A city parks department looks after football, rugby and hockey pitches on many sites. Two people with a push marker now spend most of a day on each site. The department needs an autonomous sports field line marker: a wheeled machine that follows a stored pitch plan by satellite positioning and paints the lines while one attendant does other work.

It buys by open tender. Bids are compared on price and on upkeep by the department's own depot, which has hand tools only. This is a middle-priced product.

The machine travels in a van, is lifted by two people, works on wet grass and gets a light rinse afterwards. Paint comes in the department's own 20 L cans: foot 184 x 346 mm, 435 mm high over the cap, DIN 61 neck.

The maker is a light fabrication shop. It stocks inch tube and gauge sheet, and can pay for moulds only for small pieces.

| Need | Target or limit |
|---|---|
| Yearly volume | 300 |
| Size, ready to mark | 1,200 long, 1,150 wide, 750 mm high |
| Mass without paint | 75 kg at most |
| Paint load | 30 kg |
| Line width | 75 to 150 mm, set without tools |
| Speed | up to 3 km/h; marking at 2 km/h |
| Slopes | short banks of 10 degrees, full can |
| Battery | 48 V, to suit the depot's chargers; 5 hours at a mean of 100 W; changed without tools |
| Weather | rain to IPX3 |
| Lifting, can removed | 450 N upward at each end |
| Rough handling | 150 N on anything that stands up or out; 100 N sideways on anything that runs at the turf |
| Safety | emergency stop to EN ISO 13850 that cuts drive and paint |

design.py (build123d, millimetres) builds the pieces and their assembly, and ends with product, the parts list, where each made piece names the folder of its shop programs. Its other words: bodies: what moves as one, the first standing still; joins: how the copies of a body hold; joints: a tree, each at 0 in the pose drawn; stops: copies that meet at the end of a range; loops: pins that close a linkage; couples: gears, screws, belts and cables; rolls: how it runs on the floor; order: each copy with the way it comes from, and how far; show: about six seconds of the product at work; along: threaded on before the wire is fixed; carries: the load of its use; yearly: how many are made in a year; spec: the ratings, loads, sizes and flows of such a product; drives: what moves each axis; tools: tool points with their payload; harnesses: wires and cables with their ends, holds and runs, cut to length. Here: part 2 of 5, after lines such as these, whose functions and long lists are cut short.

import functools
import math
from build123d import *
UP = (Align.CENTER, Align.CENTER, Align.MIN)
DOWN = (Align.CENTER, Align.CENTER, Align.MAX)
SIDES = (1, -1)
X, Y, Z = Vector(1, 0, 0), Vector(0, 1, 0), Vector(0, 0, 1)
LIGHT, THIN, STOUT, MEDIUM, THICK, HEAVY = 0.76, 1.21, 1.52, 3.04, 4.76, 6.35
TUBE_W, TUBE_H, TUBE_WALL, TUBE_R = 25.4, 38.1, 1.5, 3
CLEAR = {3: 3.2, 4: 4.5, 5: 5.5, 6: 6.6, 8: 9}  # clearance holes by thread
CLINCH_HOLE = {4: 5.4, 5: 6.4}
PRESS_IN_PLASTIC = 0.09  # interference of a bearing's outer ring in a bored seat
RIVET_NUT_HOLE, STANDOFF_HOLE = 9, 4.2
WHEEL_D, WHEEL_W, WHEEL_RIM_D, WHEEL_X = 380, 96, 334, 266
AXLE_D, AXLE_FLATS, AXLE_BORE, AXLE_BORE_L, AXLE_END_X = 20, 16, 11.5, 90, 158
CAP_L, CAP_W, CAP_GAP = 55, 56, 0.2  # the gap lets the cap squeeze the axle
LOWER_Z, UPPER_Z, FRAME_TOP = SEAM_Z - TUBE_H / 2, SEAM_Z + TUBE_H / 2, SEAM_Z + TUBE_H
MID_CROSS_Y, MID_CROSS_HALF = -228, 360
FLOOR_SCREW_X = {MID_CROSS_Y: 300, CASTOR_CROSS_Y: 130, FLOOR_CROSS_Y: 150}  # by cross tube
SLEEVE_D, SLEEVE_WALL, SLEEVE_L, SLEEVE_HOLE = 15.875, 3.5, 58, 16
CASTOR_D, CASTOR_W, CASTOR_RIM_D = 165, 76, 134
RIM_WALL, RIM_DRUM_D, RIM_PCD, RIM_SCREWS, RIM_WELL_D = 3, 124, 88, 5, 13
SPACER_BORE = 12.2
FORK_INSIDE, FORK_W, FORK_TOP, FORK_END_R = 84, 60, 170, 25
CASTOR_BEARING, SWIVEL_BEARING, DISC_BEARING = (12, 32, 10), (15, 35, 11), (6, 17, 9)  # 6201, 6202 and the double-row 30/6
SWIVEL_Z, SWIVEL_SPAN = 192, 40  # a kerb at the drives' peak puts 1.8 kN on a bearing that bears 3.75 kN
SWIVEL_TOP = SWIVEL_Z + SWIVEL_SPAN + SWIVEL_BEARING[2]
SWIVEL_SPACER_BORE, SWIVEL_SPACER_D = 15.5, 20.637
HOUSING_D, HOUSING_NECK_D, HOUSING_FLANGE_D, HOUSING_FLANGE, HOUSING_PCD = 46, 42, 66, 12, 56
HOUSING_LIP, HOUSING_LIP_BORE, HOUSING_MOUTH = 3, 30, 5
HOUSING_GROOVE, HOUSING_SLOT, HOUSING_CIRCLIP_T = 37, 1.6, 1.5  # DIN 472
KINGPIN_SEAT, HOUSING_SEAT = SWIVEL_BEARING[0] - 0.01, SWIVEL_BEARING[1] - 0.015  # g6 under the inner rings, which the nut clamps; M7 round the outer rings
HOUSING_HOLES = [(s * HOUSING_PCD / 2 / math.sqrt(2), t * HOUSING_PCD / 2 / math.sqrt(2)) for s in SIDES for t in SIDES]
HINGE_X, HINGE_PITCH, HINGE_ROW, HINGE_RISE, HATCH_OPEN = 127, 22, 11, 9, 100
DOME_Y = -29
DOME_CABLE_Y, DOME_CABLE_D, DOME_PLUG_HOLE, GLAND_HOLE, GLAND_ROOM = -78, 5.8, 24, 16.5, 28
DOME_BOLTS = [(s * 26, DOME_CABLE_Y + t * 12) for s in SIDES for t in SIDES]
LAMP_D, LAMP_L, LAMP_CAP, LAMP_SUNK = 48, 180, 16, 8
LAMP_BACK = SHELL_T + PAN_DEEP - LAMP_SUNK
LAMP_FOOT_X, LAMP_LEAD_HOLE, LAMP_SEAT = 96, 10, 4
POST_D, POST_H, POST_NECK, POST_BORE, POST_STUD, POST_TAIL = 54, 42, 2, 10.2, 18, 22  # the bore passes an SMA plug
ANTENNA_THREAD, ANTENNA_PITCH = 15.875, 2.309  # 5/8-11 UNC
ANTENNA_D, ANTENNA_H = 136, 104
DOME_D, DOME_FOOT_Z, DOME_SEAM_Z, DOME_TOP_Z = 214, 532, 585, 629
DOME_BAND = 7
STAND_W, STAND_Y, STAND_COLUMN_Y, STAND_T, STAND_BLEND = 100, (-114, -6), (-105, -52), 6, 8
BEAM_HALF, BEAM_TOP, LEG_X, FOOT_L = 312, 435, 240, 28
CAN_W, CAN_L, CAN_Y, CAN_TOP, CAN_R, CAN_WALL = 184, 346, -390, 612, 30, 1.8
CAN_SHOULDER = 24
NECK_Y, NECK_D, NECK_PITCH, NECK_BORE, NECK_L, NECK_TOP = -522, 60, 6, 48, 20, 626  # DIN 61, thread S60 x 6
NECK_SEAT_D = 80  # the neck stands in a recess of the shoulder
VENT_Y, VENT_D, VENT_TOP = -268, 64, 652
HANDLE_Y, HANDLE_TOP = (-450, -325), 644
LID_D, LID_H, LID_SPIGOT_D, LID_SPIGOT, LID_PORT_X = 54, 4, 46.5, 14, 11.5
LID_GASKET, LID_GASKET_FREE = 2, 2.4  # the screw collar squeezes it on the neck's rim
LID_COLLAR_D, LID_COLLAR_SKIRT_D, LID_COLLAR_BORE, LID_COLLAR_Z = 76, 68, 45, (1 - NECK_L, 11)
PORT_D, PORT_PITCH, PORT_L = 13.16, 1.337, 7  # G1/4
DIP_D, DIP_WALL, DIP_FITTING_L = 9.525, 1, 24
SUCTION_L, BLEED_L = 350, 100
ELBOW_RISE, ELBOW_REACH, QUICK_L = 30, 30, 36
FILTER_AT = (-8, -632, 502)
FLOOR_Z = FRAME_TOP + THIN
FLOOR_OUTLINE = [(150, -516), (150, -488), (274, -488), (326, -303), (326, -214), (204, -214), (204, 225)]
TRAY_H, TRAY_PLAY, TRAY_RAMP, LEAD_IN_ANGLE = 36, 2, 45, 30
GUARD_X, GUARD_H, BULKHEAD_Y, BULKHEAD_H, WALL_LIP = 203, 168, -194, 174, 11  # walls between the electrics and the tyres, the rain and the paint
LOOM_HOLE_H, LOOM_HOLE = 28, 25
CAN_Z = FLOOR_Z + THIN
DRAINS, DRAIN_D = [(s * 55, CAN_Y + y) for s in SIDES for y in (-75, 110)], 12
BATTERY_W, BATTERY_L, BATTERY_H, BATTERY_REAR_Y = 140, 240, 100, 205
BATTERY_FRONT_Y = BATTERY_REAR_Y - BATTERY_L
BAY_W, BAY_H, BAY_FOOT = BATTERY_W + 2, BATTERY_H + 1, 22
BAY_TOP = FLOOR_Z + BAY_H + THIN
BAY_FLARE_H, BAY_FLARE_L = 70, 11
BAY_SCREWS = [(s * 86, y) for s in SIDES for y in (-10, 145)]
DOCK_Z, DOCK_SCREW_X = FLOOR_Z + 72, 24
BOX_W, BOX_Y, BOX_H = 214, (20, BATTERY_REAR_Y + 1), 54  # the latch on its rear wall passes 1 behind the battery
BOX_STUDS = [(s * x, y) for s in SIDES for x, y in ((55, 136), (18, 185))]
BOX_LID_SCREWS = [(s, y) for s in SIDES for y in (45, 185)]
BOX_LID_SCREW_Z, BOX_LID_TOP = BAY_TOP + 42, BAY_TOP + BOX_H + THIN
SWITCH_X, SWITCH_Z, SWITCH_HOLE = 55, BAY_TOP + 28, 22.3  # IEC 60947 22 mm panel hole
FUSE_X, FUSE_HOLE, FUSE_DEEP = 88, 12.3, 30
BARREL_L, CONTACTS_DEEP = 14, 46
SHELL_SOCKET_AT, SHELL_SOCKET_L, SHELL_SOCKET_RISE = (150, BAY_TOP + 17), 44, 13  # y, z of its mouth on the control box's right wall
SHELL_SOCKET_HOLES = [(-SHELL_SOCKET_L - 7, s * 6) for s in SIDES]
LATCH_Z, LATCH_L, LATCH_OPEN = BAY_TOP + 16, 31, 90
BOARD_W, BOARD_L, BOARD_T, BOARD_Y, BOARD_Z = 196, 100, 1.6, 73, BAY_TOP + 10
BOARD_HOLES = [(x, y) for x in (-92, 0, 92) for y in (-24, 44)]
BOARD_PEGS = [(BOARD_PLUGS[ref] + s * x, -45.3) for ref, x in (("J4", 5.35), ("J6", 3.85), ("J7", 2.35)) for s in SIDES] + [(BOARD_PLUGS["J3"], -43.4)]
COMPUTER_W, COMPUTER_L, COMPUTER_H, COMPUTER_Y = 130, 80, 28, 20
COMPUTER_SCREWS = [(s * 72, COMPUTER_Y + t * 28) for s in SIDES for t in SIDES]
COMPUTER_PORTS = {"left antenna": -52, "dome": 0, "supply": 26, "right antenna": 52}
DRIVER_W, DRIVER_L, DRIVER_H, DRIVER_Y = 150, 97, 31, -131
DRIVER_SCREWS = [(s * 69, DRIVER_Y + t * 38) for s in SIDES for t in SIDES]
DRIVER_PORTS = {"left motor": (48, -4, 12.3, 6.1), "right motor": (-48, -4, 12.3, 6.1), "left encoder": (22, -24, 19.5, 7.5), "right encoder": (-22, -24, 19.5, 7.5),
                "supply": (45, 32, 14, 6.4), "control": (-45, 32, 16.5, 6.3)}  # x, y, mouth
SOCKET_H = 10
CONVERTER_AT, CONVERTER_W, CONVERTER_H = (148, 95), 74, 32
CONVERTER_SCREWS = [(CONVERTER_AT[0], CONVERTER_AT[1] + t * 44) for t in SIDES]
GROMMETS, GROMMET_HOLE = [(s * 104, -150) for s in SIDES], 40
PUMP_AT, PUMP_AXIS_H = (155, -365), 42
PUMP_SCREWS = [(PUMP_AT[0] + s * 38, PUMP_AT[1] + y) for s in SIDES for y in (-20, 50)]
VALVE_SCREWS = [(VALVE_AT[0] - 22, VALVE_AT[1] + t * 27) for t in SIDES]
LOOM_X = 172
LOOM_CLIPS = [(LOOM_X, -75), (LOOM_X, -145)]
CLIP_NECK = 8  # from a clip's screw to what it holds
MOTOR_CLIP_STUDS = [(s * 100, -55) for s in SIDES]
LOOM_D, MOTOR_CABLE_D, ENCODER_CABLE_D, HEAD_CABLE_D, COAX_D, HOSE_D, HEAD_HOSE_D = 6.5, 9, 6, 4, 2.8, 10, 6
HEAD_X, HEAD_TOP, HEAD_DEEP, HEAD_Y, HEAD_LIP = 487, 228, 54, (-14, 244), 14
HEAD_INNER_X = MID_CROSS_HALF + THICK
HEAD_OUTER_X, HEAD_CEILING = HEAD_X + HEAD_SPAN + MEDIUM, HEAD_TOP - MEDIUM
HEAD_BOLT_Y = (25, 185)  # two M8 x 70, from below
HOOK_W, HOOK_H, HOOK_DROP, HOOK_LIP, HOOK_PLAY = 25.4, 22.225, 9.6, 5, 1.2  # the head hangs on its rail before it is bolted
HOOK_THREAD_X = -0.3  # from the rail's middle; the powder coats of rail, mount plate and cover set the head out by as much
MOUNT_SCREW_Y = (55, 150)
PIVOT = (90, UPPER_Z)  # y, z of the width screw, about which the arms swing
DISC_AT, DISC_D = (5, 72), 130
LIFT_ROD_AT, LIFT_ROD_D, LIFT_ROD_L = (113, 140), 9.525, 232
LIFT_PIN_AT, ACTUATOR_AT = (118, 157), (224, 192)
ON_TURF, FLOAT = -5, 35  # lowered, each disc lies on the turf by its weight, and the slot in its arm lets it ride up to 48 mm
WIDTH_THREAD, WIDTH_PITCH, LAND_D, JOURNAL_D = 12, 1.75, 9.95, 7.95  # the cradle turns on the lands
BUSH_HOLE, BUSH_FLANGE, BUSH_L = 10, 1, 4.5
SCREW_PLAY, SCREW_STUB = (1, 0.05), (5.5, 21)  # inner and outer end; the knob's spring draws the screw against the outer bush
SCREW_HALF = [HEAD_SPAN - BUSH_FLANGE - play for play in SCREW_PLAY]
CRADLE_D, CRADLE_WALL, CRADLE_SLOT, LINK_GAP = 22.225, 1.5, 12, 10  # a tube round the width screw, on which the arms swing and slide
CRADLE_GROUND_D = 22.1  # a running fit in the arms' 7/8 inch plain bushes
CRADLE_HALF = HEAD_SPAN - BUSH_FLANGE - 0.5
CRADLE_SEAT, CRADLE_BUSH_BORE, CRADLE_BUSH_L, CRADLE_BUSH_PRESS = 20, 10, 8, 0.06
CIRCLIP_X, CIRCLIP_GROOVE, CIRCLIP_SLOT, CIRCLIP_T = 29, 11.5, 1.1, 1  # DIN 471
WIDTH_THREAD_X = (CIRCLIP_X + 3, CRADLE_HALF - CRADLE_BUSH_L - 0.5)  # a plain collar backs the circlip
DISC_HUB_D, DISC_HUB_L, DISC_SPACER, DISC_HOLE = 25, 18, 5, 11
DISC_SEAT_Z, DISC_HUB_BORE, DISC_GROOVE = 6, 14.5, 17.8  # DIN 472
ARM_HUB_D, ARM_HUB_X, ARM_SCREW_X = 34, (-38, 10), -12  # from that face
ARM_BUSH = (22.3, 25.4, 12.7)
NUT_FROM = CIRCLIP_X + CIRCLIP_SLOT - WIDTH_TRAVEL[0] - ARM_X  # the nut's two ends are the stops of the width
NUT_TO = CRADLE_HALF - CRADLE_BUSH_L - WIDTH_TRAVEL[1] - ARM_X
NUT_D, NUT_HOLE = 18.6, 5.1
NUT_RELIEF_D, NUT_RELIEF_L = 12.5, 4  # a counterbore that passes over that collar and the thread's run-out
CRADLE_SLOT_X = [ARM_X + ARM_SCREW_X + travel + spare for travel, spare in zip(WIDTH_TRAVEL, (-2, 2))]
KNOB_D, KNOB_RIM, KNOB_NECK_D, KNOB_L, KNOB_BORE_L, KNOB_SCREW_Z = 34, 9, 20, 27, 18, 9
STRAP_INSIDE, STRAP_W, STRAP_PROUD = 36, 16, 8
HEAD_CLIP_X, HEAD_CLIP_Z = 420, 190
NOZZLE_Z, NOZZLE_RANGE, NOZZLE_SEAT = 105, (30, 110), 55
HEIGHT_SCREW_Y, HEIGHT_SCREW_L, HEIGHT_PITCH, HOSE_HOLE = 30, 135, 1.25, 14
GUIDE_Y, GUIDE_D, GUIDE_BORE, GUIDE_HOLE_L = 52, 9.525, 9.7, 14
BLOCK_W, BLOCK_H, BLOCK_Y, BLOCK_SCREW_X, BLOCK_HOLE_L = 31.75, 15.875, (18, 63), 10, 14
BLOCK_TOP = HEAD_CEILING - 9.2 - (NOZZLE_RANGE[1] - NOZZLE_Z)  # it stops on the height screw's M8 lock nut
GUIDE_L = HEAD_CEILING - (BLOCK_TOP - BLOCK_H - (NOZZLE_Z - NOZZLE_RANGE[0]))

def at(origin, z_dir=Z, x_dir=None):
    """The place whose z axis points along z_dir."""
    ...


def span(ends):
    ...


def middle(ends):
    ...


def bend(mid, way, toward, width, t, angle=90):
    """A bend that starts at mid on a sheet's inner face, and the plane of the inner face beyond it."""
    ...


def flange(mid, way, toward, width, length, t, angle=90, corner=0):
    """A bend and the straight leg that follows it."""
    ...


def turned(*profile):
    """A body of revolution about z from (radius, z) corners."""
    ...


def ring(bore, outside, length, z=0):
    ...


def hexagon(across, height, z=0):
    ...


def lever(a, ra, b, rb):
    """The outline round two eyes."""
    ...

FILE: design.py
def make_swivel_housing():
    """The castor plate rests on its flange, at z = 0. The upper bearing carries the weight on the lip; a circlip keeps the lower one in."""
    bore, body, neck, rim, groove = HOUSING_SEAT / 2, HOUSING_D / 2, HOUSING_NECK_D / 2, HOUSING_FLANGE_D / 2, HOUSING_GROOVE / 2
    low, high = SWIVEL_Z - FRAME_TOP, SWIVEL_TOP - FRAME_TOP
    mouth, top = low - HOUSING_MOUTH, high + HOUSING_LIP
    with BuildPart() as housing:
        add(turned((bore + 0.8, mouth), (body - 1, mouth), (body, mouth + 1), (body, -HOUSING_FLANGE), (rim, -HOUSING_FLANGE), (rim, 0), (neck, 0), (neck, top - 1), (neck - 1, top),
                   (HOUSING_LIP_BORE / 2, top), (HOUSING_LIP_BORE / 2, high), (bore, high), (bore, low), (groove, low), (groove, low - HOUSING_SLOT), (bore, low - HOUSING_SLOT),
                   (bore, mouth + 0.8)))
        with Locations(*HOUSING_HOLES):
            Hole(2.5)
    return housing.part


def make_swivel_spacer():
    return ring(SWIVEL_SPACER_BORE, SWIVEL_SPACER_D, SWIVEL_SPAN - SWIVEL_BEARING[2])


def make_rim_half():
    """Two of these clamp the tyre between them; z = 0 is the wheel's middle."""
    face, drum, wall = CASTOR_W / 2, RIM_DRUM_D / 2, RIM_WALL
    back, seat, seat_z = face - wall, (CASTOR_BEARING[1] - PRESS_IN_PLASTIC) / 2, face - CASTOR_BEARING[2]
    draft = back * math.tan(math.radians(1))
    with BuildPart() as rim:
        add(turned((drum - wall, 0), (drum - draft, 0), (drum, back), (CASTOR_RIM_D / 2, back), (CASTOR_RIM_D / 2 - 0.5, face), (seat + 0.6, face), (seat, face - 0.6),
                   (seat, seat_z), (seat - 3, seat_z), (seat - 2.8, seat_z - wall), (seat + wall, seat_z - wall), (seat + wall + 0.4, back), (drum - wall - draft, back)))
        fillet(rim.edges().filter_by(GeomType.CIRCLE).filter_by_position(Axis.Z, back, back).sort_by(SortBy.RADIUS)[:2], wall / 4)
        with PolarLocations(RIM_PCD / 2, RIM_SCREWS):  # hollow posts: the screws clamp their floors
            Cone(RIM_WELL_D / 2 + 2.3, RIM_WELL_D / 2 + 2.3 + draft, back, align=UP)
            add(turned((0, 0), (CLEAR[4] / 2, 0), (CLEAR[4] / 2, wall), (RIM_WELL_D / 2, wall), (RIM_WELL_D / 2 + draft, face), (0, face)), mode=Mode.SUBTRACT)
        with BuildPart(mode=Mode.PRIVATE) as rib:
            with BuildSketch(Plane.YZ.offset(seat + 1)):
                Polygon((-0.8, seat_z - 2), (0.8, seat_z - 2), (1, back), (-1, back), align=None)
            extrude(amount=drum - seat - wall)
        with PolarLocations(0, RIM_SCREWS, 180 / RIM_SCREWS):
            add(rib.part)
    return rim.part


def make_bearing_spacer():
    return ring(SPACER_BORE, SLEEVE_D, CASTOR_W - 2 * CASTOR_BEARING[2])


def make_fork_spacer():
    return ring(SPACER_BORE, SLEEVE_D, (FORK_INSIDE - CASTOR_W) / 2)


# ================================================================ Floor, battery bay and control box

FLOOR_SCREWS = [(s * x, y) for y, x in FLOOR_SCREW_X.items() for s in SIDES]
ARCH_FEET = [(s * LEG_X, MID_CROSS_Y) for s in SIDES]
LOOM_CLIP_SCREWS = [(x - CLIP_NECK - LOOM_D / 2, y) for x, y in LOOM_CLIPS]
FLOOR_NUTS = BAY_SCREWS + DRIVER_SCREWS + CONVERTER_SCREWS + PUMP_SCREWS + VALVE_SCREWS + LOOM_CLIP_SCREWS


def make_floor():
    with BuildPart() as floor:
        with BuildSketch() as outline:
            Polygon(*FLOOR_OUTLINE, *[(-x, y) for x, y in FLOOR_OUTLINE[::-1]], align=None)
            fillet(outline.vertices(), 8)
            for places, d in ((FLOOR_SCREWS, CLEAR[6]), (FLOOR_NUTS, CLINCH_HOLE[4]), (GROMMETS, GROMMET_HOLE), (DRAINS, DRAIN_D), (MOTOR_CLIP_STUDS, 4),
                              (ARCH_FEET, CLEAR[8])):
                with Locations(*places):
                    Circle(d / 2, mode=Mode.SUBTRACT)
        extrude(amount=THIN)
    return floor.part


def splash_wall(length, height):
    """Stands along x, with its face at y = 0. Its foot, toward -y, is spot welded to the floor and seam sealed; a lip toward +y stiffens its top."""
    with BuildPart() as wall:
        with Locations((0, 0, 2 * LIGHT)):
            Box(length, LIGHT, height - 4 * LIGHT, align=(Align.CENTER, Align.MAX, Align.MIN))
        add(flange((0, -LIGHT, 2 * LIGHT), -Z, -Y, length, WALL_LIP, LIGHT))
        add(flange((0, 0, height - 2 * LIGHT), Z, Y, length, WALL_LIP, LIGHT, corner=4))
    return wall.part


def make_wheel_guard():
    return splash_wall(-2 * BULKHEAD_Y, GUARD_H)


def make_bulkhead():
    with BuildPart() as bulkhead:
        add(splash_wall(2 * GUARD_X, BULKHEAD_H))
        with Locations(at((LOOM_X, 0, LOOM_HOLE_H), Y)):
            Hole(LOOM_HOLE / 2, LIGHT)
    return bulkhead.part


def make_canister_tray():
    """A ramp on its front wall leads the canister in."""
    width, length = CAN_W + 2 * (TRAY_PLAY - THIN), CAN_L + 2 * (TRAY_PLAY - THIN)
    with BuildPart() as tray:
        with BuildSketch() as base:
            Rectangle(width, length)
            chamfer(base.vertices(), 15)
            with Locations(*[(x, y - CAN_Y) for x, y in DRAINS]):
                Circle(DRAIN_D / 2, mode=Mode.SUBTRACT)
        extrude(amount=THIN)
        for s in SIDES:
            add(flange((s * width / 2, 0, THIN), X * s, Z, length - 30, TRAY_H, THIN, corner=8))
            add(flange((0, s * length / 2, THIN), Y * s, Z, width - 30, TRAY_H, THIN, corner=8 if s > 0 else 0))
        add(flange((0, -length / 2 - 2 * THIN, 2 * THIN + TRAY_H), Z, -Y, width - 30, TRAY_RAMP, THIN, LEAD_IN_ANGLE, corner=20))
    return tray.part


def make_battery_bay():
    """A hood over the battery, with a flared mouth and the dock's wall at its far end; the origin is on the floor under that wall."""
    half, length = BAY_W / 2 - THIN, BATTERY_L - 2 * THIN - 4
    with BuildPart() as bay:
        with BuildSketch(Plane.XY.offset(BAY_H)) as top:
            with Locations((0, THIN)):
                Rectangle(2 * half, length + 4, align=(Align.CENTER, Align.MIN))
            chamfer(top.vertices().group_by(Axis.Y)[0], 4)
            with Locations(*[(x, y - BATTERY_FRONT_Y) for x, y in BOX_STUDS]):
                Circle(2, mode=Mode.SUBTRACT)
        extrude(amount=THIN)
        for s in SIDES:
            add(flange((s * half, THIN + 4 + length / 2, BAY_H), X * s, -Z, length, BAY_H - 3 * THIN, THIN))
            add(flange((s * (BAY_W / 2 + THIN), THIN + 4 + length / 2, 2 * THIN), -Z, X * s, length, BAY_FOOT, THIN, corner=4))
            add(flange((s * (BAY_W / 2 + THIN), THIN + 4 + length, BAY_H / 2), Y, X * s, BAY_FLARE_H, BAY_FLARE_L, THIN, LEAD_IN_ANGLE, corner=4))
        add(flange((0, THIN, BAY_H), -Y, -Z, 2 * half - 8, 48, THIN, corner=4))
        with Locations(*[(x, y - BATTERY_FRONT_Y, THIN) for x, y in BAY_SCREWS]):
            Hole(CLEAR[4] / 2 + 0.25, THIN)
        with BuildSketch(Plane.XZ):
            with Locations((0, DOCK_Z - FLOOR_Z)):
                RectangleRounded(31, 15, 2)
                with GridLocations(2 * DOCK_SCREW_X, 0, 2, 1):
                    Circle(2, mode=Mode.ADD)
        extrude(amount=THIN, mode=Mode.SUBTRACT)
    return bay.part


def make_battery_latch():
    with BuildPart() as latch:
        with BuildSketch():
            add(lever((0, 0), 10, (0, -LATCH_L), 8))
            Circle(2.6, mode=Mode.SUBTRACT)
        extrude(amount=MEDIUM)
    return latch.part


def make_control_box():
    """The origin is under the middle of its base. The plugs pass the long window; the switches and the paint fuse face the hatch."""
    width, length, wall = BOX_W - 4 * THIN, span(BOX_Y) - 4 * THIN, BOX_H - 2 * THIN
    with BuildPart() as box:
        with BuildSketch() as base:
            Rectangle(width, length)
            chamfer(base.vertices(), 1.5)
            with Locations(*[(x, y - middle(BOX_Y)) for x, y in BOX_STUDS]):
                Circle(CLEAR[4] / 2, mode=Mode.SUBTRACT)
            with Locations(*[(x, y + BOARD_Y - middle(BOX_Y)) for x, y in BOARD_HOLES]):
                Circle(STANDOFF_HOLE / 2, mode=Mode.SUBTRACT)
        extrude(amount=THIN)
        for s in SIDES:
            add(flange((s * width / 2, 0, THIN), X * s, Z, length - 3, wall - 3, THIN, corner=2))
            add(flange((0, s * length / 2, THIN), Y * s, Z, width - 3, wall, THIN, corner=2))
        with BuildSketch(Plane.XZ.offset(span(BOX_Y) / 2)):
            with Locations((0, BOARD_Z - BAY_TOP + 10)):
                RectangleRounded(BOARD_W - 16, 21, 3)
        extrude(amount=-THIN, mode=Mode.SUBTRACT)
        with BuildSketch(Plane.XZ.offset(-span(BOX_Y) / 2)):
            with Locations(*[(s * SWITCH_X, SWITCH_Z - BAY_TOP) for s in SIDES]):
                Circle(SWITCH_HOLE / 2)
            with Locations((FUSE_X, SWITCH_Z - BAY_TOP)):
                Circle(FUSE_HOLE / 2)
            with Locations((0, LATCH_Z - BAY_TOP)):
                Circle(CLINCH_HOLE[5] / 2)
        extrude(amount=THIN, mode=Mode.SUBTRACT)
        with Locations(*[at((s * BOX_W / 2, y - middle(BOX_Y), BOX_LID_SCREW_Z - BAY_TOP), X * s) for s, y in BOX_LID_SCREWS]):
            Hole(CLINCH_HOLE[4] / 2, THIN)
        with Locations(at((-BOX_W / 2, SHELL_SOCKET_AT[0] - middle(BOX_Y), SHELL_SOCKET_AT[1] - BAY_TOP), -X)), Locations(*SHELL_SOCKET_HOLES):
            Hole(CLINCH_HOLE[4] / 2, THIN)
    return box.part


def make_control_box_lid():
    """The origin is on top, in the middle."""
    half = BOX_W / 2 - THIN
    with BuildPart() as lid:
        Box(2 * half, span(BOX_Y), THIN, align=DOWN)
        for s in SIDES:
            add(flange((s * half, 0, -THIN), X * s, -Z, span(BOX_Y), 22, THIN, corner=4))
        with Locations(*[at((s * (BOX_W / 2 + THIN), y - middle(BOX_Y), BOX_LID_SCREW_Z - BOX_LID_TOP), X * s) for s, y in BOX_LID_SCREWS]):
            Hole(CLEAR[4] / 2 + 0.25, THIN)
    return lid.part


def make_controller_board():
    with BuildPart() as board:
        with BuildSketch():
            Rectangle(BOARD_W, BOARD_L)
            with Locations(*BOARD_HOLES):
                Circle(CLEAR[3] / 2, mode=Mode.SUBTRACT)
            with Locations(*BOARD_PEGS):
                Circle(1.5, mode=Mode.SUBTRACT)
        extrude(amount=BOARD_T)
    return board.part


# ================================================================ Canister lid

def make_canister_lid():
    """Lies loose in the screw collar, so that the hoses stay still. Each G1/4 port takes an elbow above and the fitting of a tube below."""
    spigot = LID_SPIGOT_D / 2
    with BuildPart() as lid:
        add(turned((0, -LID_SPIGOT), (spigot - 1, -LID_SPIGOT), (spigot, 1 - LID_SPIGOT), (spigot, 0), (LID_D / 2, 0), (LID_D / 2, LID_H - 0.5), (LID_D / 2 - 0.5, LID_H), (0, LID_H)))
        with Locations(*[(s * LID_PORT_X, 0, LID_H) for s in SIDES]):
            Hole(PORT_D / 2)
    return lid.part


def make_suction_tube():
    return ring(DIP_D - 2 * DIP_WALL, DIP_D, SUCTION_L, -SUCTION_L)


def make_bleed_tube():
    return ring(DIP_D - 2 * DIP_WALL, DIP_D, BLEED_L, -BLEED_L)


# ================================================================ Spray head

def from_pivot(point):
    return point[0] - PIVOT[0], point[1] - PIVOT[1]


def make_head_cover():
    """The origin is on top, over the nozzle."""
    t, drop = MEDIUM, HEAD_TOP - UPPER_Z
    xs, ys = (HEAD_INNER_X - HEAD_X + 2 * t, HEAD_OUTER_X - HEAD_X - 2 * t), (HEAD_Y[0], HEAD_Y[1] - 2 * t)
    with BuildPart() as cover:
        with BuildSketch() as top:
            with Locations((middle(xs), middle(ys))):
                Rectangle(span(xs), span(ys))
            chamfer(top.vertices(), 1)
            for y, d in ((0, HOSE_HOLE), (HEIGHT_SCREW_Y, 8.3), (GUIDE_Y, 5)):
                with Locations((0, y)):
                    Circle(d / 2, mode=Mode.SUBTRACT)
        extrude(amount=-t)
        add(flange((middle(xs), ys[0], -t), -Y, -Z, span(xs) - 2, HEAD_LIP, t, 50, corner=2))
        add(flange((middle(xs), ys[1], -t), Y, -Z, span(xs) - 2, HEAD_DEEP - 2 * t, t, corner=2))
        for s, x in zip((-1, 1), xs):
            add(bend((x, middle(ys), -t), X * s, -Z, span(ys) - 2, t)[0])
            with BuildSketch(Plane.YZ.offset(x + s * t)):  # a side wall; it runs on to close the rear corner
                Polygon((ys[0] + 1, -2 * t), (ys[0] + 1, -20), (ys[0] + 26, -HEAD_DEEP), (HEAD_Y[1], -HEAD_DEEP), (HEAD_Y[1], -3 * t), (ys[1] - 1, -3 * t),
                        (ys[1] - 1, -2 * t), align=None)
                with Locations((PIVOT[0], -drop)):
                    if s > 0:
                        Circle(BUSH_HOLE / 2, mode=Mode.SUBTRACT)
                    else:  # the width screw comes up through this notch
                        with Locations((0, -HEAD_DEEP / 2)):
                            SlotCenterToCenter(HEAD_DEEP, CRADLE_D + 2, rotation=90, mode=Mode.SUBTRACT)
                if s < 0:
                    with Locations(*[(y, -drop) for y in MOUNT_SCREW_Y]):
                        Circle(CLEAR[4] / 2 + 0.25, mode=Mode.SUBTRACT)
            extrude(amount=t, dir=X * s)
        with BuildSketch(Plane.XZ.offset(-HEAD_Y[1])):  # slots for the actuator's strap, and the cable clip's bolt
            with Locations(*[(s * (STRAP_INSIDE + t) / 2, ACTUATOR_AT[1] - HEAD_TOP) for s in SIDES]):
                Rectangle(t + 0.4, STRAP_W + 0.3)
            with Locations((HEAD_CLIP_X - HEAD_X, HEAD_CLIP_Z - HEAD_TOP)):
                Circle(CLEAR[4] / 2)
        extrude(amount=t, mode=Mode.SUBTRACT)
    return cover.part


def make_head_hook():
    """Welded to the cover's inner wall; it lies on the head rail, with its lip behind it. The origin is on the middle of that rail."""
    throat = -TUBE_W / 2 - HOOK_PLAY
    with BuildPart() as hook:
        with Locations((throat - HOOK_LIP, 0, -HOOK_DROP)):
            Box(HOOK_LIP + HOOK_PLAY + TUBE_W + THICK, HOOK_W, HOOK_H, align=(Align.MIN, Align.CENTER, Align.MIN))
        with Locations((throat, 0)):
            Box(2 * TUBE_W, HOOK_W, HOOK_DROP, align=(Align.MIN, Align.CENTER, Align.MAX), mode=Mode.SUBTRACT)
        with Locations((HOOK_THREAD_X, 0)):
            Hole(4)
    return hook.part


def make_mount_plate():
    """Lies between the frame and the cover, and holds the width screw's inner bush; the origin is on that screw."""
    with BuildPart() as plate:
        with BuildSketch():
            with Locations((middle(HEAD_BOLT_Y) - PIVOT[0], 0)):
                RectangleRounded(span(HEAD_BOLT_Y) + 36, TUBE_H - 2 * TUBE_R, 5)
            Circle(BUSH_HOLE / 2, mode=Mode.SUBTRACT)
            with Locations(*[(y - PIVOT[0], 0) for y in MOUNT_SCREW_Y]):
                Circle(2, mode=Mode.SUBTRACT)
        extrude(amount=THICK)
    return plate.part


def make_actuator_strap():
    """Its legs pass through the cover's rear wall; the origin is on the outside of its back."""
    half, pin = STRAP_INSIDE / 2 - MEDIUM, HEAD_Y[1] + STRAP_PROUD - ACTUATOR_AT[0]
    with BuildPart() as strap:
        Box(2 * half, STRAP_W, MEDIUM, align=UP)
        for s in SIDES:
            add(flange((s * half, 0, MEDIUM), X * s, Z, STRAP_W, pin + 8 - 2 * MEDIUM, MEDIUM, corner=5))
        with Locations(at((0, 0, pin), X)):
            Hole(2.1, STRAP_INSIDE)
    return strap.part


def make_width_screw():
    """M12, right-handed toward the knob (+z) and left-handed at the other end, plain between the circlips."""
    r, groove, land, journal = WIDTH_THREAD / 2, CIRCLIP_GROOVE / 2, LAND_D / 2, JOURNAL_D / 2
    start, finish = CIRCLIP_X + CIRCLIP_SLOT, WIDTH_THREAD_X[1]

    def half(shoulder, stub):
        return [(r, CIRCLIP_X), (groove, CIRCLIP_X), (groove, start), (r, start), (r, finish - 1), (land, finish), (land, shoulder),
                (journal, shoulder), (journal, shoulder + stub - 0.5), (journal - 0.5, shoulder + stub), (0, shoulder + stub)]
    inner, outer = map(half, SCREW_HALF, SCREW_STUB)
    return turned(*[(x, -z) for x, z in inner[::-1]], *outer)


def make_right_width_nut():
    """Runs greased inside the cradle's tube and only sets the width: the tip of the arm's screw stands in its hole."""
    r, bore = NUT_D / 2, WIDTH_THREAD / 2
    with BuildPart() as nut:
        add(turned((bore, NUT_FROM), (r, NUT_FROM), (r, NUT_TO - 0.5), (r - 0.5, NUT_TO), (bore, NUT_TO)))
        with Locations((0, 0, NUT_FROM)):
            Cylinder(NUT_RELIEF_D / 2, NUT_RELIEF_L, align=UP, mode=Mode.SUBTRACT)
        with Locations(at((0, 0, ARM_SCREW_X), X)):
            Cylinder(NUT_HOLE / 2, NUT_D, align=UP, mode=Mode.SUBTRACT)
    return nut.part


def make_left_width_nut():
    """The same, with a left-hand thread."""
    return make_right_width_nut()


def make_width_knob():
    with BuildPart() as knob:
        add(turned((0, KNOB_BORE_L), (4, KNOB_BORE_L), (4, 0), (KNOB_NECK_D / 2 - 0.5, 0), (KNOB_NECK_D / 2, 0.5), (KNOB_NECK_D / 2, KNOB_L - KNOB_RIM),
                   (KNOB_D / 2 - 1, KNOB_L - KNOB_RIM), (KNOB_D / 2, KNOB_L - KNOB_RIM + 1), (KNOB_D / 2, KNOB_L - 1), (KNOB_D / 2 - 1, KNOB_L), (0, KNOB_L)))
        with Locations(at((0, 0, KNOB_SCREW_Z), X)):
            Cylinder(2, KNOB_NECK_D, align=UP, mode=Mode.SUBTRACT)
    return knob.part


def make_cradle_hub():
    """Shields the width screw from the spray; the arms' screws pass the two slots in its top (+y)."""
    with BuildPart() as hub:
        add(ring(CRADLE_D - 2 * CRADLE_WALL, CRADLE_GROUND_D, 2 * CRADLE_HALF, -CRADLE_HALF))
        with Locations(*[(0, 0, s * CRADLE_HALF) for s in SIDES]):
            Hole(CRADLE_SEAT / 2, CRADLE_BUSH_L)
        with BuildSketch(Plane.XZ):
            with Locations(*[(0, s * middle(CRADLE_SLOT_X)) for s in SIDES]):
                SlotCenterToCenter(span(CRADLE_SLOT_X), CRADLE_SLOT, rotation=90)
        extrude(amount=CRADLE_D, dir=Y, mode=Mode.SUBTRACT)
    return hub.part


def make_cradle_bush():
    return ring(CRADLE_BUSH_BORE, CRADLE_SEAT + CRADLE_BUSH_PRESS, CRADLE_BUSH_L, -CRADLE_BUSH_L)


def make_arm_hub():
    """Welded into its arm, whose inner face is at z = 0; a bush is pressed into each end."""
    with BuildPart() as hub:
        add(ring(ARM_BUSH[1], ARM_HUB_D, span(ARM_HUB_X), ARM_HUB_X[0]))
        with Locations(at((0, 0, ARM_SCREW_X), X)):
            Cylinder(2.5, ARM_HUB_D, align=UP, mode=Mode.SUBTRACT)
    return hub.part


def make_lift_link():
    rod, pin = from_pivot(LIFT_ROD_AT), from_pivot(LIFT_PIN_AT)
    with BuildPart() as link:
        with BuildSketch():
            add([lever((0, 0), 16, pin, 9), lever(pin, 9, rod, 9)])
            for centre, d in (((0, 0), CRADLE_GROUND_D + 0.25), (rod, LIFT_ROD_D + 0.25), (pin, 4.2)):
                with Locations(centre):
                    Circle(d / 2, mode=Mode.SUBTRACT)
        extrude(amount=MEDIUM / 2, both=True)
    return link.part


def make_lift_rod():
    with BuildPart() as rod:
        Cylinder(LIFT_ROD_D / 2, LIFT_ROD_L)
    return rod.part


def make_disc_arm():
    """Swings with its hub and carries a disc; the lift rod picks it up by the end of its slot."""
    rod, disc = Vector(from_pivot(LIFT_ROD_AT)), from_pivot(DISC_AT)
    slot = [rod.rotate(Axis.Z, FLOAT * k / 2) for k in range(3)]
    with BuildPart() as arm:
        with BuildSketch():
            add([lever((0, 0), 22, rod, 19), lever(rod, 19, disc, 12), lever((0, 0), 22, slot[2], 12), lever(rod, 19, slot[2], 12)])
            SlotArc(Edge.make_three_point_arc(*slot), LIFT_ROD_D + 0.8, mode=Mode.SUBTRACT)
            for centre, d in (((0, 0), ARM_HUB_D + 0.25), (disc, 6.3)):
                with Locations(centre):
                    Circle(d / 2, mode=Mode.SUBTRACT)
        extrude(amount=THICK / 2, both=True)
    return arm.part


def make_disc():
    return ring(DISC_HOLE, DISC_D, STOUT)


def make_disc_hub():
    """Tack welded to the disc's dry side; the bearing lies between its shoulder and a circlip."""
    r, seat, bore, groove, top = DISC_HUB_D / 2, DISC_BEARING[1] / 2, DISC_HUB_BORE / 2, DISC_GROOVE / 2, DISC_SEAT_Z + DISC_BEARING[2]
    return turned((bore, 0), (r, 0), (r, DISC_HUB_L - 1), (r - 1, DISC_HUB_L), (seat + 0.4, DISC_HUB_L), (seat, DISC_HUB_L - 0.4), (seat, top + CIRCLIP_SLOT),
                  (groove, top + CIRCLIP_SLOT), (groove, top), (seat, top), (seat, DISC_SEAT_Z), (bore, DISC_SEAT_Z))


def make_guide_rod():
    """Tapped M5 at both ends: onto the cover's stud above, for the stop washer's screw below."""
    with BuildPart() as rod:
        Cylinder(GUIDE_D / 2, GUIDE_L, align=DOWN)
        with Locations((0, 0, 0), (0, 0, -GUIDE_L)):
            Hole(2.5, GUIDE_HOLE_L)
    return rod.part


def make_nozzle_block():
    """The nut of the height screw; the origin is on top, on that screw."""
    with BuildPart() as block:
        with Locations((0, middle(BLOCK_Y) - HEIGHT_SCREW_Y)):
            Box(BLOCK_W, span(BLOCK_Y), BLOCK_H, align=DOWN)
        Hole(4)
        with Locations((0, GUIDE_Y - HEIGHT_SCREW_Y)):
            Hole(GUIDE_BORE / 2)
        with Locations(*[at((s * BLOCK_SCREW_X, BLOCK_Y[0] - HEIGHT_SCREW_Y, -BLOCK_H / 2), -Y) for s in SIDES]):
            Hole(2, BLOCK_HOLE_L)
    return block.part


def make_nozzle_bracket():
    """The origin is under the foot, on the nozzle's axis."""
    knee, rise = BLOCK_Y[0] - 2 * MEDIUM, BLOCK_TOP - NOZZLE_Z - NOZZLE_SEAT
    with BuildPart() as bracket:
        with BuildSketch() as foot:
            with Locations((0, knee)):
                Rectangle(BLOCK_W, knee + 11, align=(Align.CENTER, Align.MAX))
            fillet(foot.vertices().group_by(Axis.Y)[0], 8)
            Circle(5.1, mode=Mode.SUBTRACT)
        extrude(amount=MEDIUM)
        add(flange((0, knee, MEDIUM), Y, Z, BLOCK_W, rise - 2 * MEDIUM, MEDIUM, corner=3))
        with Locations(*[at((s * BLOCK_SCREW_X, BLOCK_Y[0], rise - BLOCK_H / 2), Y) for s in SIDES]):
            Hole(CLEAR[4] / 2, MEDIUM)
    return bracket.part


# ================================================================ Bought: hub motor (z runs outward from the wheel's middle

def make_drive_tyre():
    r, half = WHEEL_D / 2, WHEEL_W / 2 - 1
    with BuildPart() as tyre:
        add(ring(WHEEL_RIM_D, WHEEL_D, 2 * half, -half))
        fillet(tyre.edges().filter_by(GeomType.CIRCLE).group_by(SortBy.RADIUS)[-1], 16)
        for s in SIDES:  # staggered tread grooves
            with Locations((0, 0, s * (half / 2 + 5))), PolarLocations(r, 30, 3 + 3 * s):
                Box(8, 7, half, mode=Mode.SUBTRACT)
    return tyre.part


def make_hub_wheel():
    r, face = WHEEL_RIM_D / 2, WHEEL_W / 2
    with BuildPart() as wheel:
        add(turned((0, face + 4), (18, face + 4), (18, face), (21, face), (21, 36), (27, 36), (27, 40), (r - 4, 40), (r - 4, -44), (r, -44), (r, face),
                   (r - 2, face + 2), (r - 11, face + 2), (r - 13, face), (50, face), (44, face + 10), (0, face + 10)))
        with BuildPart(mode=Mode.PRIVATE) as pocket:  # six pockets leave six spokes
            with BuildSketch(Plane.XY.offset(face)) as outline:
                Polygon((54, 0), (r, -(r - 54) * math.tan(math.pi / 6)), (r, (r - 54) * math.tan(math.pi / 6)), align=None)
                Circle(r - 16, mode=Mode.INTERSECT)
                fillet(outline.vertices(), 14)
            extrude(amount=-5.5)
        with PolarLocations(0, 6, 12):
            add(pocket.part, mode=Mode.SUBTRACT)
    return wheel.part


def make_hub_cover():
    r = WHEEL_RIM_D / 2
    return turned((17.5, -49), (30, -49), (32, -47), (r, -47), (r, -44), (27, -44), (27, -30), (21, -30), (21, -42), (17.5, -42))


def make_hub_axle():
    end = AXLE_END_X - WHEEL_X
    with BuildPart() as axle:
        add(turned((AXLE_BORE / 2, end), (AXLE_D / 2 - 1, end), (AXLE_D / 2, end + 1), (AXLE_D / 2, 48), (0, 48),
                   (0, end + AXLE_BORE_L), (AXLE_BORE / 2, end + AXLE_BORE_L)))
        with Locations(*[(0, s * (AXLE_FLATS + 10) / 2, end) for s in SIDES]):
            Box(AXLE_D, 10, CAP_L, align=UP, mode=Mode.SUBTRACT)
    return axle.part


def make_hub_stator():
    with BuildPart() as stator:
        add(turned((10, -29), (18, -29), (18, -19), (60, -19), (60, -28), (85, -28), (85, -6), (60, -6), (60, -16), (10, -16)))
        with Locations((0, 0, -17)), PolarLocations(85, 27):
            Box(30, 3, 22, mode=Mode.SUBTRACT)
    return stator.part


def make_hub_windings():
    with BuildPart() as windings:
        add([ring(134, 164, 6, -34), ring(134, 164, 6, -6)])
        with Locations((0, 0, -17)), PolarLocations(76, 27):
            Box(10, 2.8, 22)
    return windings.part


def make_hub_rotor():
    """Magnet cup and sun gear, on two 6804 bearings."""
    return turned((85.6, -28), (94, -28), (94, 6), (20, 6), (20, 14), (15.8, 14), (15.8, 30), (10.5, 30), (10.5, 12), (16, 12), (16, -3), (20, -3), (20, 2), (85.6, 2))


def make_hub_planets():
    """Three planets on a carrier that is keyed to the axle."""
    with BuildPart() as planets:
        add(ring(AXLE_D, 116, 4, 31))
        with Locations((0, 0, 15)), PolarLocations(48, 3):
            Cylinder(31.8, 15, align=UP)
            Cylinder(6, 16, align=UP)
    return planets.part


def make_hub_ring_gear():
    return ring(160, 176, 32.5, 7.5)

def make_hub_brake():
    return ring(46, 104, 17.7, -16)


def make_hub_encoder():
    return ring(22, 42, 12, -16)


def make_hub_bearing():
    return ring(AXLE_D + 0.04, 42, 12)  # 6004


def make_hub_rotor_bearing():
    return ring(AXLE_D + 0.04, 32, 7)  # 6804


def make_hub_seal():
    """20 x 35 x 7; its lip is drawn free, and so presses on the axle."""
    return turned((10.4, 0), (17.5, 0), (17.5, 7), (16, 7), (16, 1.5), (12, 1.5), (12, 6), (10.4, 6), (AXLE_D / 2 - 0.8, 4.5), (10.4, 2))


def make_castor_tyre():
    half, drum, inside = CASTOR_W / 2, RIM_DRUM_D / 2, CASTOR_W / 2 - RIM_WALL
    with BuildPart() as tyre:
        add(turned((drum, -inside), (CASTOR_RIM_D / 2, -inside), (CASTOR_RIM_D / 2, -half), (CASTOR_D / 2, -half), (CASTOR_D / 2, half), (CASTOR_RIM_D / 2, half),
                   (CASTOR_RIM_D / 2, inside), (drum, inside), (drum - inside * math.tan(math.radians(1)), 0)))
        fillet(tyre.edges().filter_by(GeomType.CIRCLE).group_by(SortBy.RADIUS)[-1], 13)
        for s in SIDES:
            with Locations((0, 0, s * (half / 2 + 6))), PolarLocations(CASTOR_D / 2, 20, 4.5 + 4.5 * s):
                Box(4, 3, half, mode=Mode.SUBTRACT)
    return tyre.part


# ================================================================ Bought: antennas, lamp, switches, hinges

def make_antenna():
    r = ANTENNA_D / 2
    with BuildPart() as antenna:
        with BuildSketch(Plane.XZ):
            with BuildLine():
                Polyline((0, ANTENNA_H), (0, POST_STUD + 2), (ANTENNA_THREAD / 2, POST_STUD + 2), (ANTENNA_THREAD / 2, 0), (28, 0), (32, 52))
                RadiusArc((32, 52), (44, 64), 13)
                Polyline((44, 64), (r - 5, 66), (r - 1, 70), (r - 1, 73), (r, 73), (r, 80))
                RadiusArc((r, 80), (r - 8, 90), -11)
                RadiusArc((r - 8, 90), (0, ANTENNA_H), -136)
            make_face()
        revolve(axis=Axis.Z)
        with BuildSketch(Plane.YZ):  # the rib down the neck
            Polygon((-20, 6), (-20, 65), (-45, 65), (-34, 6), align=None)
        extrude(amount=9, both=True)
    return antenna.part


def make_dome_radome():
    r, h = DOME_D / 2, DOME_TOP_Z - DOME_SEAM_Z
    with BuildPart() as radome:
        with BuildSketch(Plane.XZ):
            Ellipse(r, h)
            Ellipse(r - 3, h - 3, mode=Mode.SUBTRACT)
            Rectangle(r, h, align=(Align.MIN, Align.MIN), mode=Mode.INTERSECT)
        revolve(axis=Axis.Z)
        add(ring(DOME_D - 6, DOME_D, DOME_BAND, -DOME_BAND))
    return radome.part


def make_dome_base():
    """The receiver's cast bowl, with its pad below and its port block toward the hatch."""
    r, h, pad = DOME_D / 2, DOME_SEAM_Z - DOME_FOOT_Z, (STAND_COLUMN_Y[0], STAND_Y[1])
    with BuildPart() as base:
        with BuildSketch(Plane.XZ):
            with BuildLine():
                Polyline((r - 1, h - DOME_BAND), (r - 3, h - DOME_BAND), (r - 3, h), (0, h), (0, 2), (52, 2))
                RadiusArc((52, 2), (r - 1, h - DOME_BAND), -66)
            make_face()
        revolve(axis=Axis.Z)
        with BuildSketch():
            with Locations((0, middle(pad) - DOME_Y)):
                RectangleRounded(STAND_W, span(pad), 3)
        extrude(amount=h - 10)
        with BuildSketch(Plane.XZ.offset(-40)):
            with Locations((0, 24)):
                RectangleRounded(124, 30, 6)
        extrude(amount=-46)
        with Locations((0, 86, 0)):
            Box(DOME_D, 40, h - 14, align=(Align.CENTER, Align.MIN, Align.MIN), mode=Mode.SUBTRACT)
        with BuildSketch(Plane.XZ.offset(-86)):
            for x, width in ((20, 72), (-39, 34)):
                with Locations((x, 24)):
                    RectangleRounded(width, 18, 6)
        extrude(amount=6, mode=Mode.SUBTRACT)
        with BuildSketch(Plane.XY.offset(3)):  # the flap under the port block
            with Locations((0, 64)):
                RectangleRounded(70, 22, 3)
        extrude(amount=7)
        with Locations(*[(x, y - DOME_Y) for x, y in DOME_BOLTS]):
            Hole(2, 12)
        with Locations((0, DOME_CABLE_Y - DOME_Y)):  # M12 socket
            Hole(7.75, 10)
            Cylinder(4, 10, align=UP)
    return base.part


def make_lamp_tube():
    with BuildPart() as tube:
        Cylinder(LAMP_D / 2 - 2, LAMP_L + 2 * LAMP_SEAT, rotation=(0, 90, 0))
    return tube.part


def make_lamp_body():
    """Two domed end caps on a spine, with two tapped feet."""
    back, r = LAMP_BACK, LAMP_D / 2 + 1
    with BuildPart() as body:
        with Locations(at((LAMP_L / 2, 0, 0), X)):
            Cylinder(r, LAMP_CAP, align=UP)
        fillet(body.edges().sort_by(Axis.X)[-1], LAMP_CAP - 4)
        with Locations((LAMP_FOOT_X, 0, -back)):
            Box(12, 16, back - 10, align=UP)
        mirror(about=Plane.YZ)
        with Locations((0, 0, -back)):
            Box(2 * LAMP_FOOT_X, 16, 4, align=UP)
            with GridLocations(2 * LAMP_FOOT_X, 0, 2, 1):
                Cylinder(2, 10, align=UP, mode=Mode.SUBTRACT)
        add(make_lamp_tube(), mode=Mode.SUBTRACT)
    return body.part


def make_hinge_base():
    with BuildPart() as base:
        with Locations((0, HINGE_ROW)):
            Box(36, 14, HINGE_RISE, align=UP)
        with Locations(at((0, HINGE_ROW, HINGE_RISE), X)):
            Cylinder(7, 36)
            Cylinder(2.95, 50)
        with Locations(*[(s * HINGE_PITCH / 2, HINGE_ROW) for s in SIDES]):
            Hole(2, 8)
    return base.part


def make_hinge_leaf():
    with BuildPart() as leaf:
        with BuildSketch(Plane.YZ):
            with BuildLine():
                Polyline((HINGE_ROW, 16), (-22, 13), (-26, 9), (-26, 0), (-3, 0), (0, 2), (HINGE_ROW, 2))
                ThreePointArc((HINGE_ROW, 2), (HINGE_ROW + 7, 9), (HINGE_ROW, 16))
            make_face()
            with Locations((HINGE_ROW, HINGE_RISE)):
                Circle(3, mode=Mode.SUBTRACT)
        extrude(amount=27.5, both=True)
        with BuildSketch():
            RectangleRounded(55, 52, 5)
        extrude(amount=20, mode=Mode.INTERSECT)
        with Locations((0, HINGE_ROW, HINGE_RISE)):
            Box(36.4, 21, 20, mode=Mode.SUBTRACT)
        with BuildSketch(Plane.XY.offset(11)):  # the slit across its face
            with Locations((0, -4)):
                SlotOverall(46, 3)
        extrude(amount=6, mode=Mode.SUBTRACT)
        with Locations(*[(s * HINGE_PITCH / 2, -HINGE_ROW) for s in SIDES]):
            Hole(2, 8)
    return leaf.part


def make_switch_collar():
    """Bezel and M22 barrel, alike on the stop button and the selector."""
    return turned((0, -BARREL_L), (11, -BARREL_L), (11, 0), (14.75, 0), (14.75, 6), (13.75, 7), (9.1, 7), (9.1, -2), (0, -2))


def make_switch_contacts():
    with BuildPart() as contacts:
        with Locations((0, 0, -BARREL_L)):
            Box(30, 30, 6, align=DOWN)
            with GridLocations(10, 0, 2, 1):
                Box(9.7, 38, CONTACTS_DEEP - BARREL_L, align=DOWN)
    return contacts.part


def make_stop_head():
    with BuildPart() as head:
        add(turned((0, 3), (9, 3), (9, 12), (20, 12), (20, 25), (0, 25)))
        fillet(head.edges().sort_by(Axis.Z)[-1], 7)
    return head.part


def make_selector_handle():
    with BuildPart() as handle:
        add(turned((0, -2), (9, -2), (9, 7.2), (11.5, 7.2), (11.5, 11), (0, 11)))
        with BuildSketch(Plane.XY.offset(11)):
            SlotOverall(26, 7, rotation=90)
        extrude(amount=13)
    return handle.part


def make_power_button():
    return turned((0, -36), (9, -36), (9, -22), (11, -22), (11, 0), (12.5, 0), (12, 2), (9, 2), (9, 1), (8, 1), (8, 2), (0, 2))


def make_fuse_holder():
    return turned((0, -FUSE_DEEP), (5, -FUSE_DEEP), (5, -12), (6, -12), (6, 0), (7.5, 0), (7.5, 3), (6, 3), (6, 12), (0, 12))


def make_rain_sensor():
    return turned((0, -14), (6, -14), (6, 0), (20, 0), (19, 6), (0, 7))


def make_head_socket():
    """M12 A-coded, in an M16 barrel."""
    with BuildPart() as socket:
        add(turned((0, -15), (8, -15), (8, 0), (9, 0), (9, 12), (7.6, 12), (7.6, 2), (4, 2), (4, 11), (0, 11)))
        add(hexagon(20, 2))
    return socket.part


# ================================================================ Bought: battery and electronics

def make_battery():
    """The origin is under its front face; the dock's nose enters the recess there."""
    with BuildPart() as battery:
        Box(BATTERY_W, BATTERY_L, BATTERY_H, align=(Align.CENTER, Align.MIN, Align.MIN))
        fillet(battery.edges().filter_by(Axis.Y), 8)
        with BuildSketch(Plane.XY.offset(35)):  # handle
            with Locations((0, BATTERY_L)):
                RectangleRounded(110, 64, 14)
                RectangleRounded(90, 46, 6, mode=Mode.SUBTRACT)
        extrude(amount=16)
        with Locations((0, 0, DOCK_Z - FLOOR_Z)):
            Box(30.4, 22, 14.4, mode=Mode.SUBTRACT)
    return battery.part


def make_battery_dock():
    with BuildPart() as dock:
        Box(2 * DOCK_SCREW_X + 12, 20, 3, align=UP)
        with Locations((0, 0, 1)):
            Box(30, 14, 24)
        chamfer(dock.edges().group_by(Axis.Z)[0], 1.5)
        with GridLocations(2 * DOCK_SCREW_X, 0, 2, 1):
            Hole(CLEAR[4] / 2)
    return dock.part


def make_shell_socket():
    """Deutsch DT receptacle on a foot; its mouth is at x = 0."""
    with BuildPart() as body:
        Box(SHELL_SOCKET_L + 14, 24, 3, align=(Align.MAX, Align.CENTER, Align.MIN))
        with Locations((0, 0, SHELL_SOCKET_RISE)):
            Box(SHELL_SOCKET_L, 38, 20, align=(Align.MAX, Align.CENTER, Align.CENTER))
            Box(15, 34, 16.5, align=(Align.MAX, Align.CENTER, Align.CENTER), mode=Mode.SUBTRACT)
            Box(15, 24, 2, align=(Align.MAX, Align.CENTER, Align.CENTER))  # the wedge that locks the pins
        with Locations(*SHELL_SOCKET_HOLES):
            Hole(CLEAR[4] / 2)
    return body.part


def make_motor_driver():
    with BuildPart() as driver:
        Box(DRIVER_W, DRIVER_L, 3, align=UP)
        Box(DRIVER_W - 26, DRIVER_L, DRIVER_H, align=UP)
        for x, y, width, depth in DRIVER_PORTS.values():
            with Locations((x, y, DRIVER_H)):
                Box(width + 2, depth + 2, SOCKET_H, align=UP)
                Box(width, depth, SOCKET_H, align=UP, mode=Mode.SUBTRACT)
        with Locations(*[(x, y - DRIVER_Y) for x, y in DRIVER_SCREWS]):
            Hole(CLEAR[4] / 2)
    return driver.part


def make_converter():
    with BuildPart() as converter:
        Box(24, CONVERTER_W + 26, 3, align=UP)
        Box(CONVERTER_W, CONVERTER_W, CONVERTER_H, align=UP)
        with Locations((0, 0, CONVERTER_H)), GridLocations(8, 0, 8, 1):  # fins
            Box(5, CONVERTER_W, 16, mode=Mode.SUBTRACT)
        with Locations(*[(0, y - CONVERTER_AT[1]) for _, y in CONVERTER_SCREWS]):
            Hole(CLEAR[4] / 2)
    return converter.part


def make_computer():
    """Navigation computer; its four sockets face the nose."""
    with BuildPart() as computer:
        Box(COMPUTER_W + 26, COMPUTER_L, 3, align=UP)
        Box(COMPUTER_W, COMPUTER_L, COMPUTER_H, align=UP)
        with Locations((0, 0, COMPUTER_H)), GridLocations(10, 0, 12, 1):  # fins
            Box(6, COMPUTER_L, 8, mode=Mode.SUBTRACT)
        for port, x in COMPUTER_PORTS.items():
            with Locations(at((x, -COMPUTER_L / 2, COMPUTER_H / 2), -Y)):
                if "antenna" in port:
                    Cylinder(3.2, 6, align=UP)
                else:
                    Box(10.5 if port == "dome" else 7.5, 7.5, 14, mode=Mode.SUBTRACT)
        with Locations(*[(x, y - COMPUTER_Y) for x, y in COMPUTER_SCREWS]):
            Hole(CLEAR[4] / 2)
    return computer.part


# ================================================================ Bought: paint circuit

def push_in_port(hose, length):
    """A push-in socket that grips that hose, from z = 0 outward."""
    r = hose / 2
    return turned((r - 1.5, 0), (r + 3, 0), (r + 3, length - 12), (r + 4.5, length - 11), (r + 4.5, length - 3), (r + 1, length - 3), (r + 1, length - 1.5),
                  (r + 2.5, length - 1.5), (r + 2.5, length), (r - 0.045, length), (r - 0.045, length - 12), (r - 1.5, length - 12))


def make_canister():
    """20 litre jerrican, 23.6 to the brim; the origin is under its middle."""
    height, handle, seat = CAN_TOP - CAN_Z, HANDLE_TOP - CAN_Z, NECK_TOP - NECK_L - CAN_Z
    with BuildPart() as room:
        with BuildSketch(Plane.XY.offset(CAN_WALL)):
            RectangleRounded(CAN_W - 2 * CAN_WALL, CAN_L - 2 * CAN_WALL, CAN_R - CAN_WALL)
        extrude(amount=height - 2 * CAN_WALL)
        chamfer(room.edges().group_by(Axis.Z)[-1], CAN_SHOULDER - CAN_WALL / 2)
        fillet(room.edges().group_by(Axis.Z)[0], 12 - CAN_WALL)
        with Locations((0, NECK_Y - CAN_Y, seat - CAN_WALL)):
            Cylinder(NECK_SEAT_D / 2 + CAN_WALL, NECK_L, align=UP, mode=Mode.SUBTRACT)
    with BuildPart() as horn:  # a stacking horn at each end of the handle
        with BuildSketch(Plane.XY.offset(height - 14)):
            RectangleRounded(CAN_W - CAN_SHOULDER, 56, 10)
        with BuildSketch(Plane.XY.offset(handle)):
            RectangleRounded(110, 26, 10)
        loft(ruled=True)
        fillet(horn.edges().group_by(Axis.Z)[-1], 5)
    with BuildPart() as can:
        with BuildSketch():
            RectangleRounded(CAN_W, CAN_L, CAN_R)
        extrude(amount=height)
        chamfer(can.edges().group_by(Axis.Z)[-1], CAN_SHOULDER)
        fillet(can.edges().group_by(Axis.Z)[-1] + can.edges().group_by(Axis.Z)[-3], 6)
        fillet(can.edges().group_by(Axis.Z)[0], 12)
        with Locations(*[(0, y - CAN_Y) for y in HANDLE_Y]):
            add(horn.part)
        with BuildSketch(Plane.XZ.offset(CAN_Y - HANDLE_Y[1])):
            with Locations((0, handle - 8)):
                RectangleRounded(32, 14, 6)
        extrude(amount=span(HANDLE_Y))
        with Locations((0, NECK_Y - CAN_Y, seat)):
            Cylinder(NECK_SEAT_D / 2, NECK_L, align=UP, mode=Mode.SUBTRACT)
        for y, d, bore, top in ((NECK_Y, NECK_D, NECK_BORE, NECK_TOP), (VENT_Y, VENT_D - 14, VENT_D - 22, VENT_TOP - 6)):
            with Locations((0, y - CAN_Y, top - CAN_Z)):
                Cylinder(d / 2, top - CAN_TOP + CAN_SHOULDER, align=DOWN)
                Cylinder(bore / 2, top - CAN_TOP + CAN_SHOULDER, align=DOWN, mode=Mode.SUBTRACT)
        add(room.part, mode=Mode.SUBTRACT)
        for s in SIDES:  # stiffening flutes, and the level marks toward the nose
            with BuildSketch(Plane.YZ.offset(s * CAN_W / 2)):
                with Locations((0, height / 2)), GridLocations(62, 0, 5, 1):
                    SlotOverall(height - 90, 16, rotation=90)
            extrude(amount=0.9, both=True, mode=Mode.SUBTRACT)
        with BuildSketch(Plane.XZ.offset(-CAN_L / 2)):
            with Locations((0, height / 2)), GridLocations(90, 0, 2, 1):
                SlotOverall(height - 90, 16, rotation=90)
        extrude(amount=0.9, mode=Mode.SUBTRACT)
        with Locations((12, -CAN_L / 2, height - 172)), Locations(*[(0, 0, 78 * k) for k in (-1.5, -0.5, 0.5, 1.5)]):
            Box(32, 2, 2.5)
    return can.part


def make_vent_cap():
    r, h = VENT_D / 2, VENT_TOP - CAN_TOP - 6
    with BuildPart() as cap:
        add(turned((r - 7, 0), (r + 3, 0), (r + 3, 5), (r - 1, 6), (r - 2, h - 4), (r - 7, h), (0, h), (0, h - 6), (r - 7, h - 6)))
        with Locations((0, 0, 5)), PolarLocations(r - 1, 8):
            Box(4, 3, 13, align=UP)
    return cap.part


def make_lid_collar():
    """An open screw cap; the origin is on the neck's rim."""
    (low, high), seat = LID_COLLAR_Z, LID_GASKET + LID_H
    rim, skirt, bore = LID_COLLAR_D / 2, LID_COLLAR_SKIRT_D / 2, LID_COLLAR_BORE / 2
    return turned((NECK_D / 2, low), (skirt, low), (skirt, 0), (rim, 0), (rim, high - 1), (rim - 1, high), (bore + 2, high), (bore, high - 2), (bore, seat), (NECK_D / 2, seat))


def make_lid_gasket():
    """Drawn free, and so into the rim that it seals on."""
    return ring(LID_SPIGOT_D, LID_D, LID_GASKET_FREE, -LID_GASKET_FREE)


def make_lid_elbow():
    with BuildPart() as elbow:
        add(turned((0, -PORT_L), (PORT_D / 2, -PORT_L), (PORT_D / 2, 0), (8, 0), (8, ELBOW_RISE), (0, ELBOW_RISE)))
        add(hexagon(17, 9))
        with Locations((0, 0, ELBOW_RISE)):
            Sphere(8.5)
        with Locations(at((0, 0, ELBOW_RISE), -Y)):
            add(push_in_port(10, ELBOW_REACH))
            Cylinder(3.4, ELBOW_REACH, align=UP, mode=Mode.SUBTRACT)
        with Locations((0, 0, ELBOW_RISE + 3)):
            Cylinder(3.6, 2 * ELBOW_RISE, align=DOWN, mode=Mode.SUBTRACT)
    return elbow.part


def make_dip_fitting():
    with BuildPart() as fitting:
        add(hexagon(17, 8))
        Cylinder(PORT_D / 2, PORT_L, align=DOWN)
        Hole(3.6)
        with Locations((0, 0, 8)):
            add(push_in_port(DIP_D, DIP_FITTING_L - 8))
    return fitting.part


def make_quick_coupling():
    """Its stem sits in the suction elbow."""
    with BuildPart() as coupling:
        add(turned((3.5, -12), (5, -12), (5, 6), (10, 6), (10, 24), (7, 26), (7, QUICK_L), (3.5, QUICK_L)))
        with Locations((0, 0, QUICK_L)):
            add(push_in_port(10, 18))
    return coupling.part


def make_cup_filter():
    """Lies across the canister's front: in from above, out downward through its elbow."""
    with BuildPart() as cup:
        with Locations(at((0, 0, 0), X)):
            add(turned((0, -34), (12, -34), (17, -29), (17, -12), (19, -12), (19, -2), (17, -2), (17, 4), (19, 4), (19, 20), (14, 26), (8, 26), (8, 38), (0, 38)))
        with Locations((38, 0, 0)):
            Sphere(8.5)
        with Locations((11, 0, 14), at((38, 0, 0), -Z)):
            add(push_in_port(10, 24))
        with Locations(at((0, 0, 0), X)):
            add(turned((0, -28), (14.5, -28), (14.5, 19), (3.6, 19), (3.6, 41), (0, 41)), mode=Mode.SUBTRACT)
        with Locations((11, 0, 5), at((38, 0, 0), -Z)):
            Cylinder(3.4, 20, align=UP, mode=Mode.SUBTRACT)
    return cup.part


def make_lid_hose():
    """Stiff tube from the quick coupling down into the cup filter, which hangs on it."""
    top, foot = (QUICK_COUPLING * up(QUICK_L + 18)).position, Vector(FILTER_AT) + (11, 0, 38)
    with BuildPart() as hose:
        with BuildLine():
            Line(top + Y * 12, top)
            Bezier(top, top - Y * 26, foot + Z * 110, foot)
            Line(foot, foot - Z * 12)
        with BuildSketch(Plane(top + Y * 12, z_dir=Y)):
            Circle(HOSE_D / 2)
            Circle(HOSE_D / 2 - 1.5, mode=Mode.SUBTRACT)
        sweep()
    return hose.part


def make_strainer():
    with BuildPart() as strainer:
        add(turned((0, -28), (12, -28), (12, -2), (3.5, -2), (3.5, -4), (10.5, -4), (10.5, -26), (0, -26)))
        with Locations((0, 0, -2)):
            add(push_in_port(DIP_D, 14))
        with Locations((0, 0, -15)), PolarLocations(11, 10):
            Box(5, 1.5, 18, mode=Mode.SUBTRACT)
    return strainer.part


def make_pump():
    """Diaphragm head toward the nose, motor behind it, on a plate with four rubber feet."""
    with BuildPart() as pump:
        with Locations((0, 15, 6)):
            Box(90, 84, 2, align=UP)
            Box(30, 70, 12, align=UP)
        with Locations(at((0, -35, PUMP_AXIS_H), Y)):
            Cylinder(28, 105, align=UP)
        with BuildSketch(Plane.XZ.offset(35)):
            with Locations((0, PUMP_AXIS_H)):
                RectangleRounded(66, 66, 16)
        extrude(amount=50)
        with Locations(at((0, -85, PUMP_AXIS_H), -Y), at((33, -65, PUMP_AXIS_H), X)):
            add(push_in_port(10, 18))
        with Locations(*[(x - PUMP_AT[0], y - PUMP_AT[1]) for x, y in PUMP_SCREWS]):
            Cylinder(7, 10, align=UP)
            Hole(CLEAR[4] / 2, 10)
    return pump.part
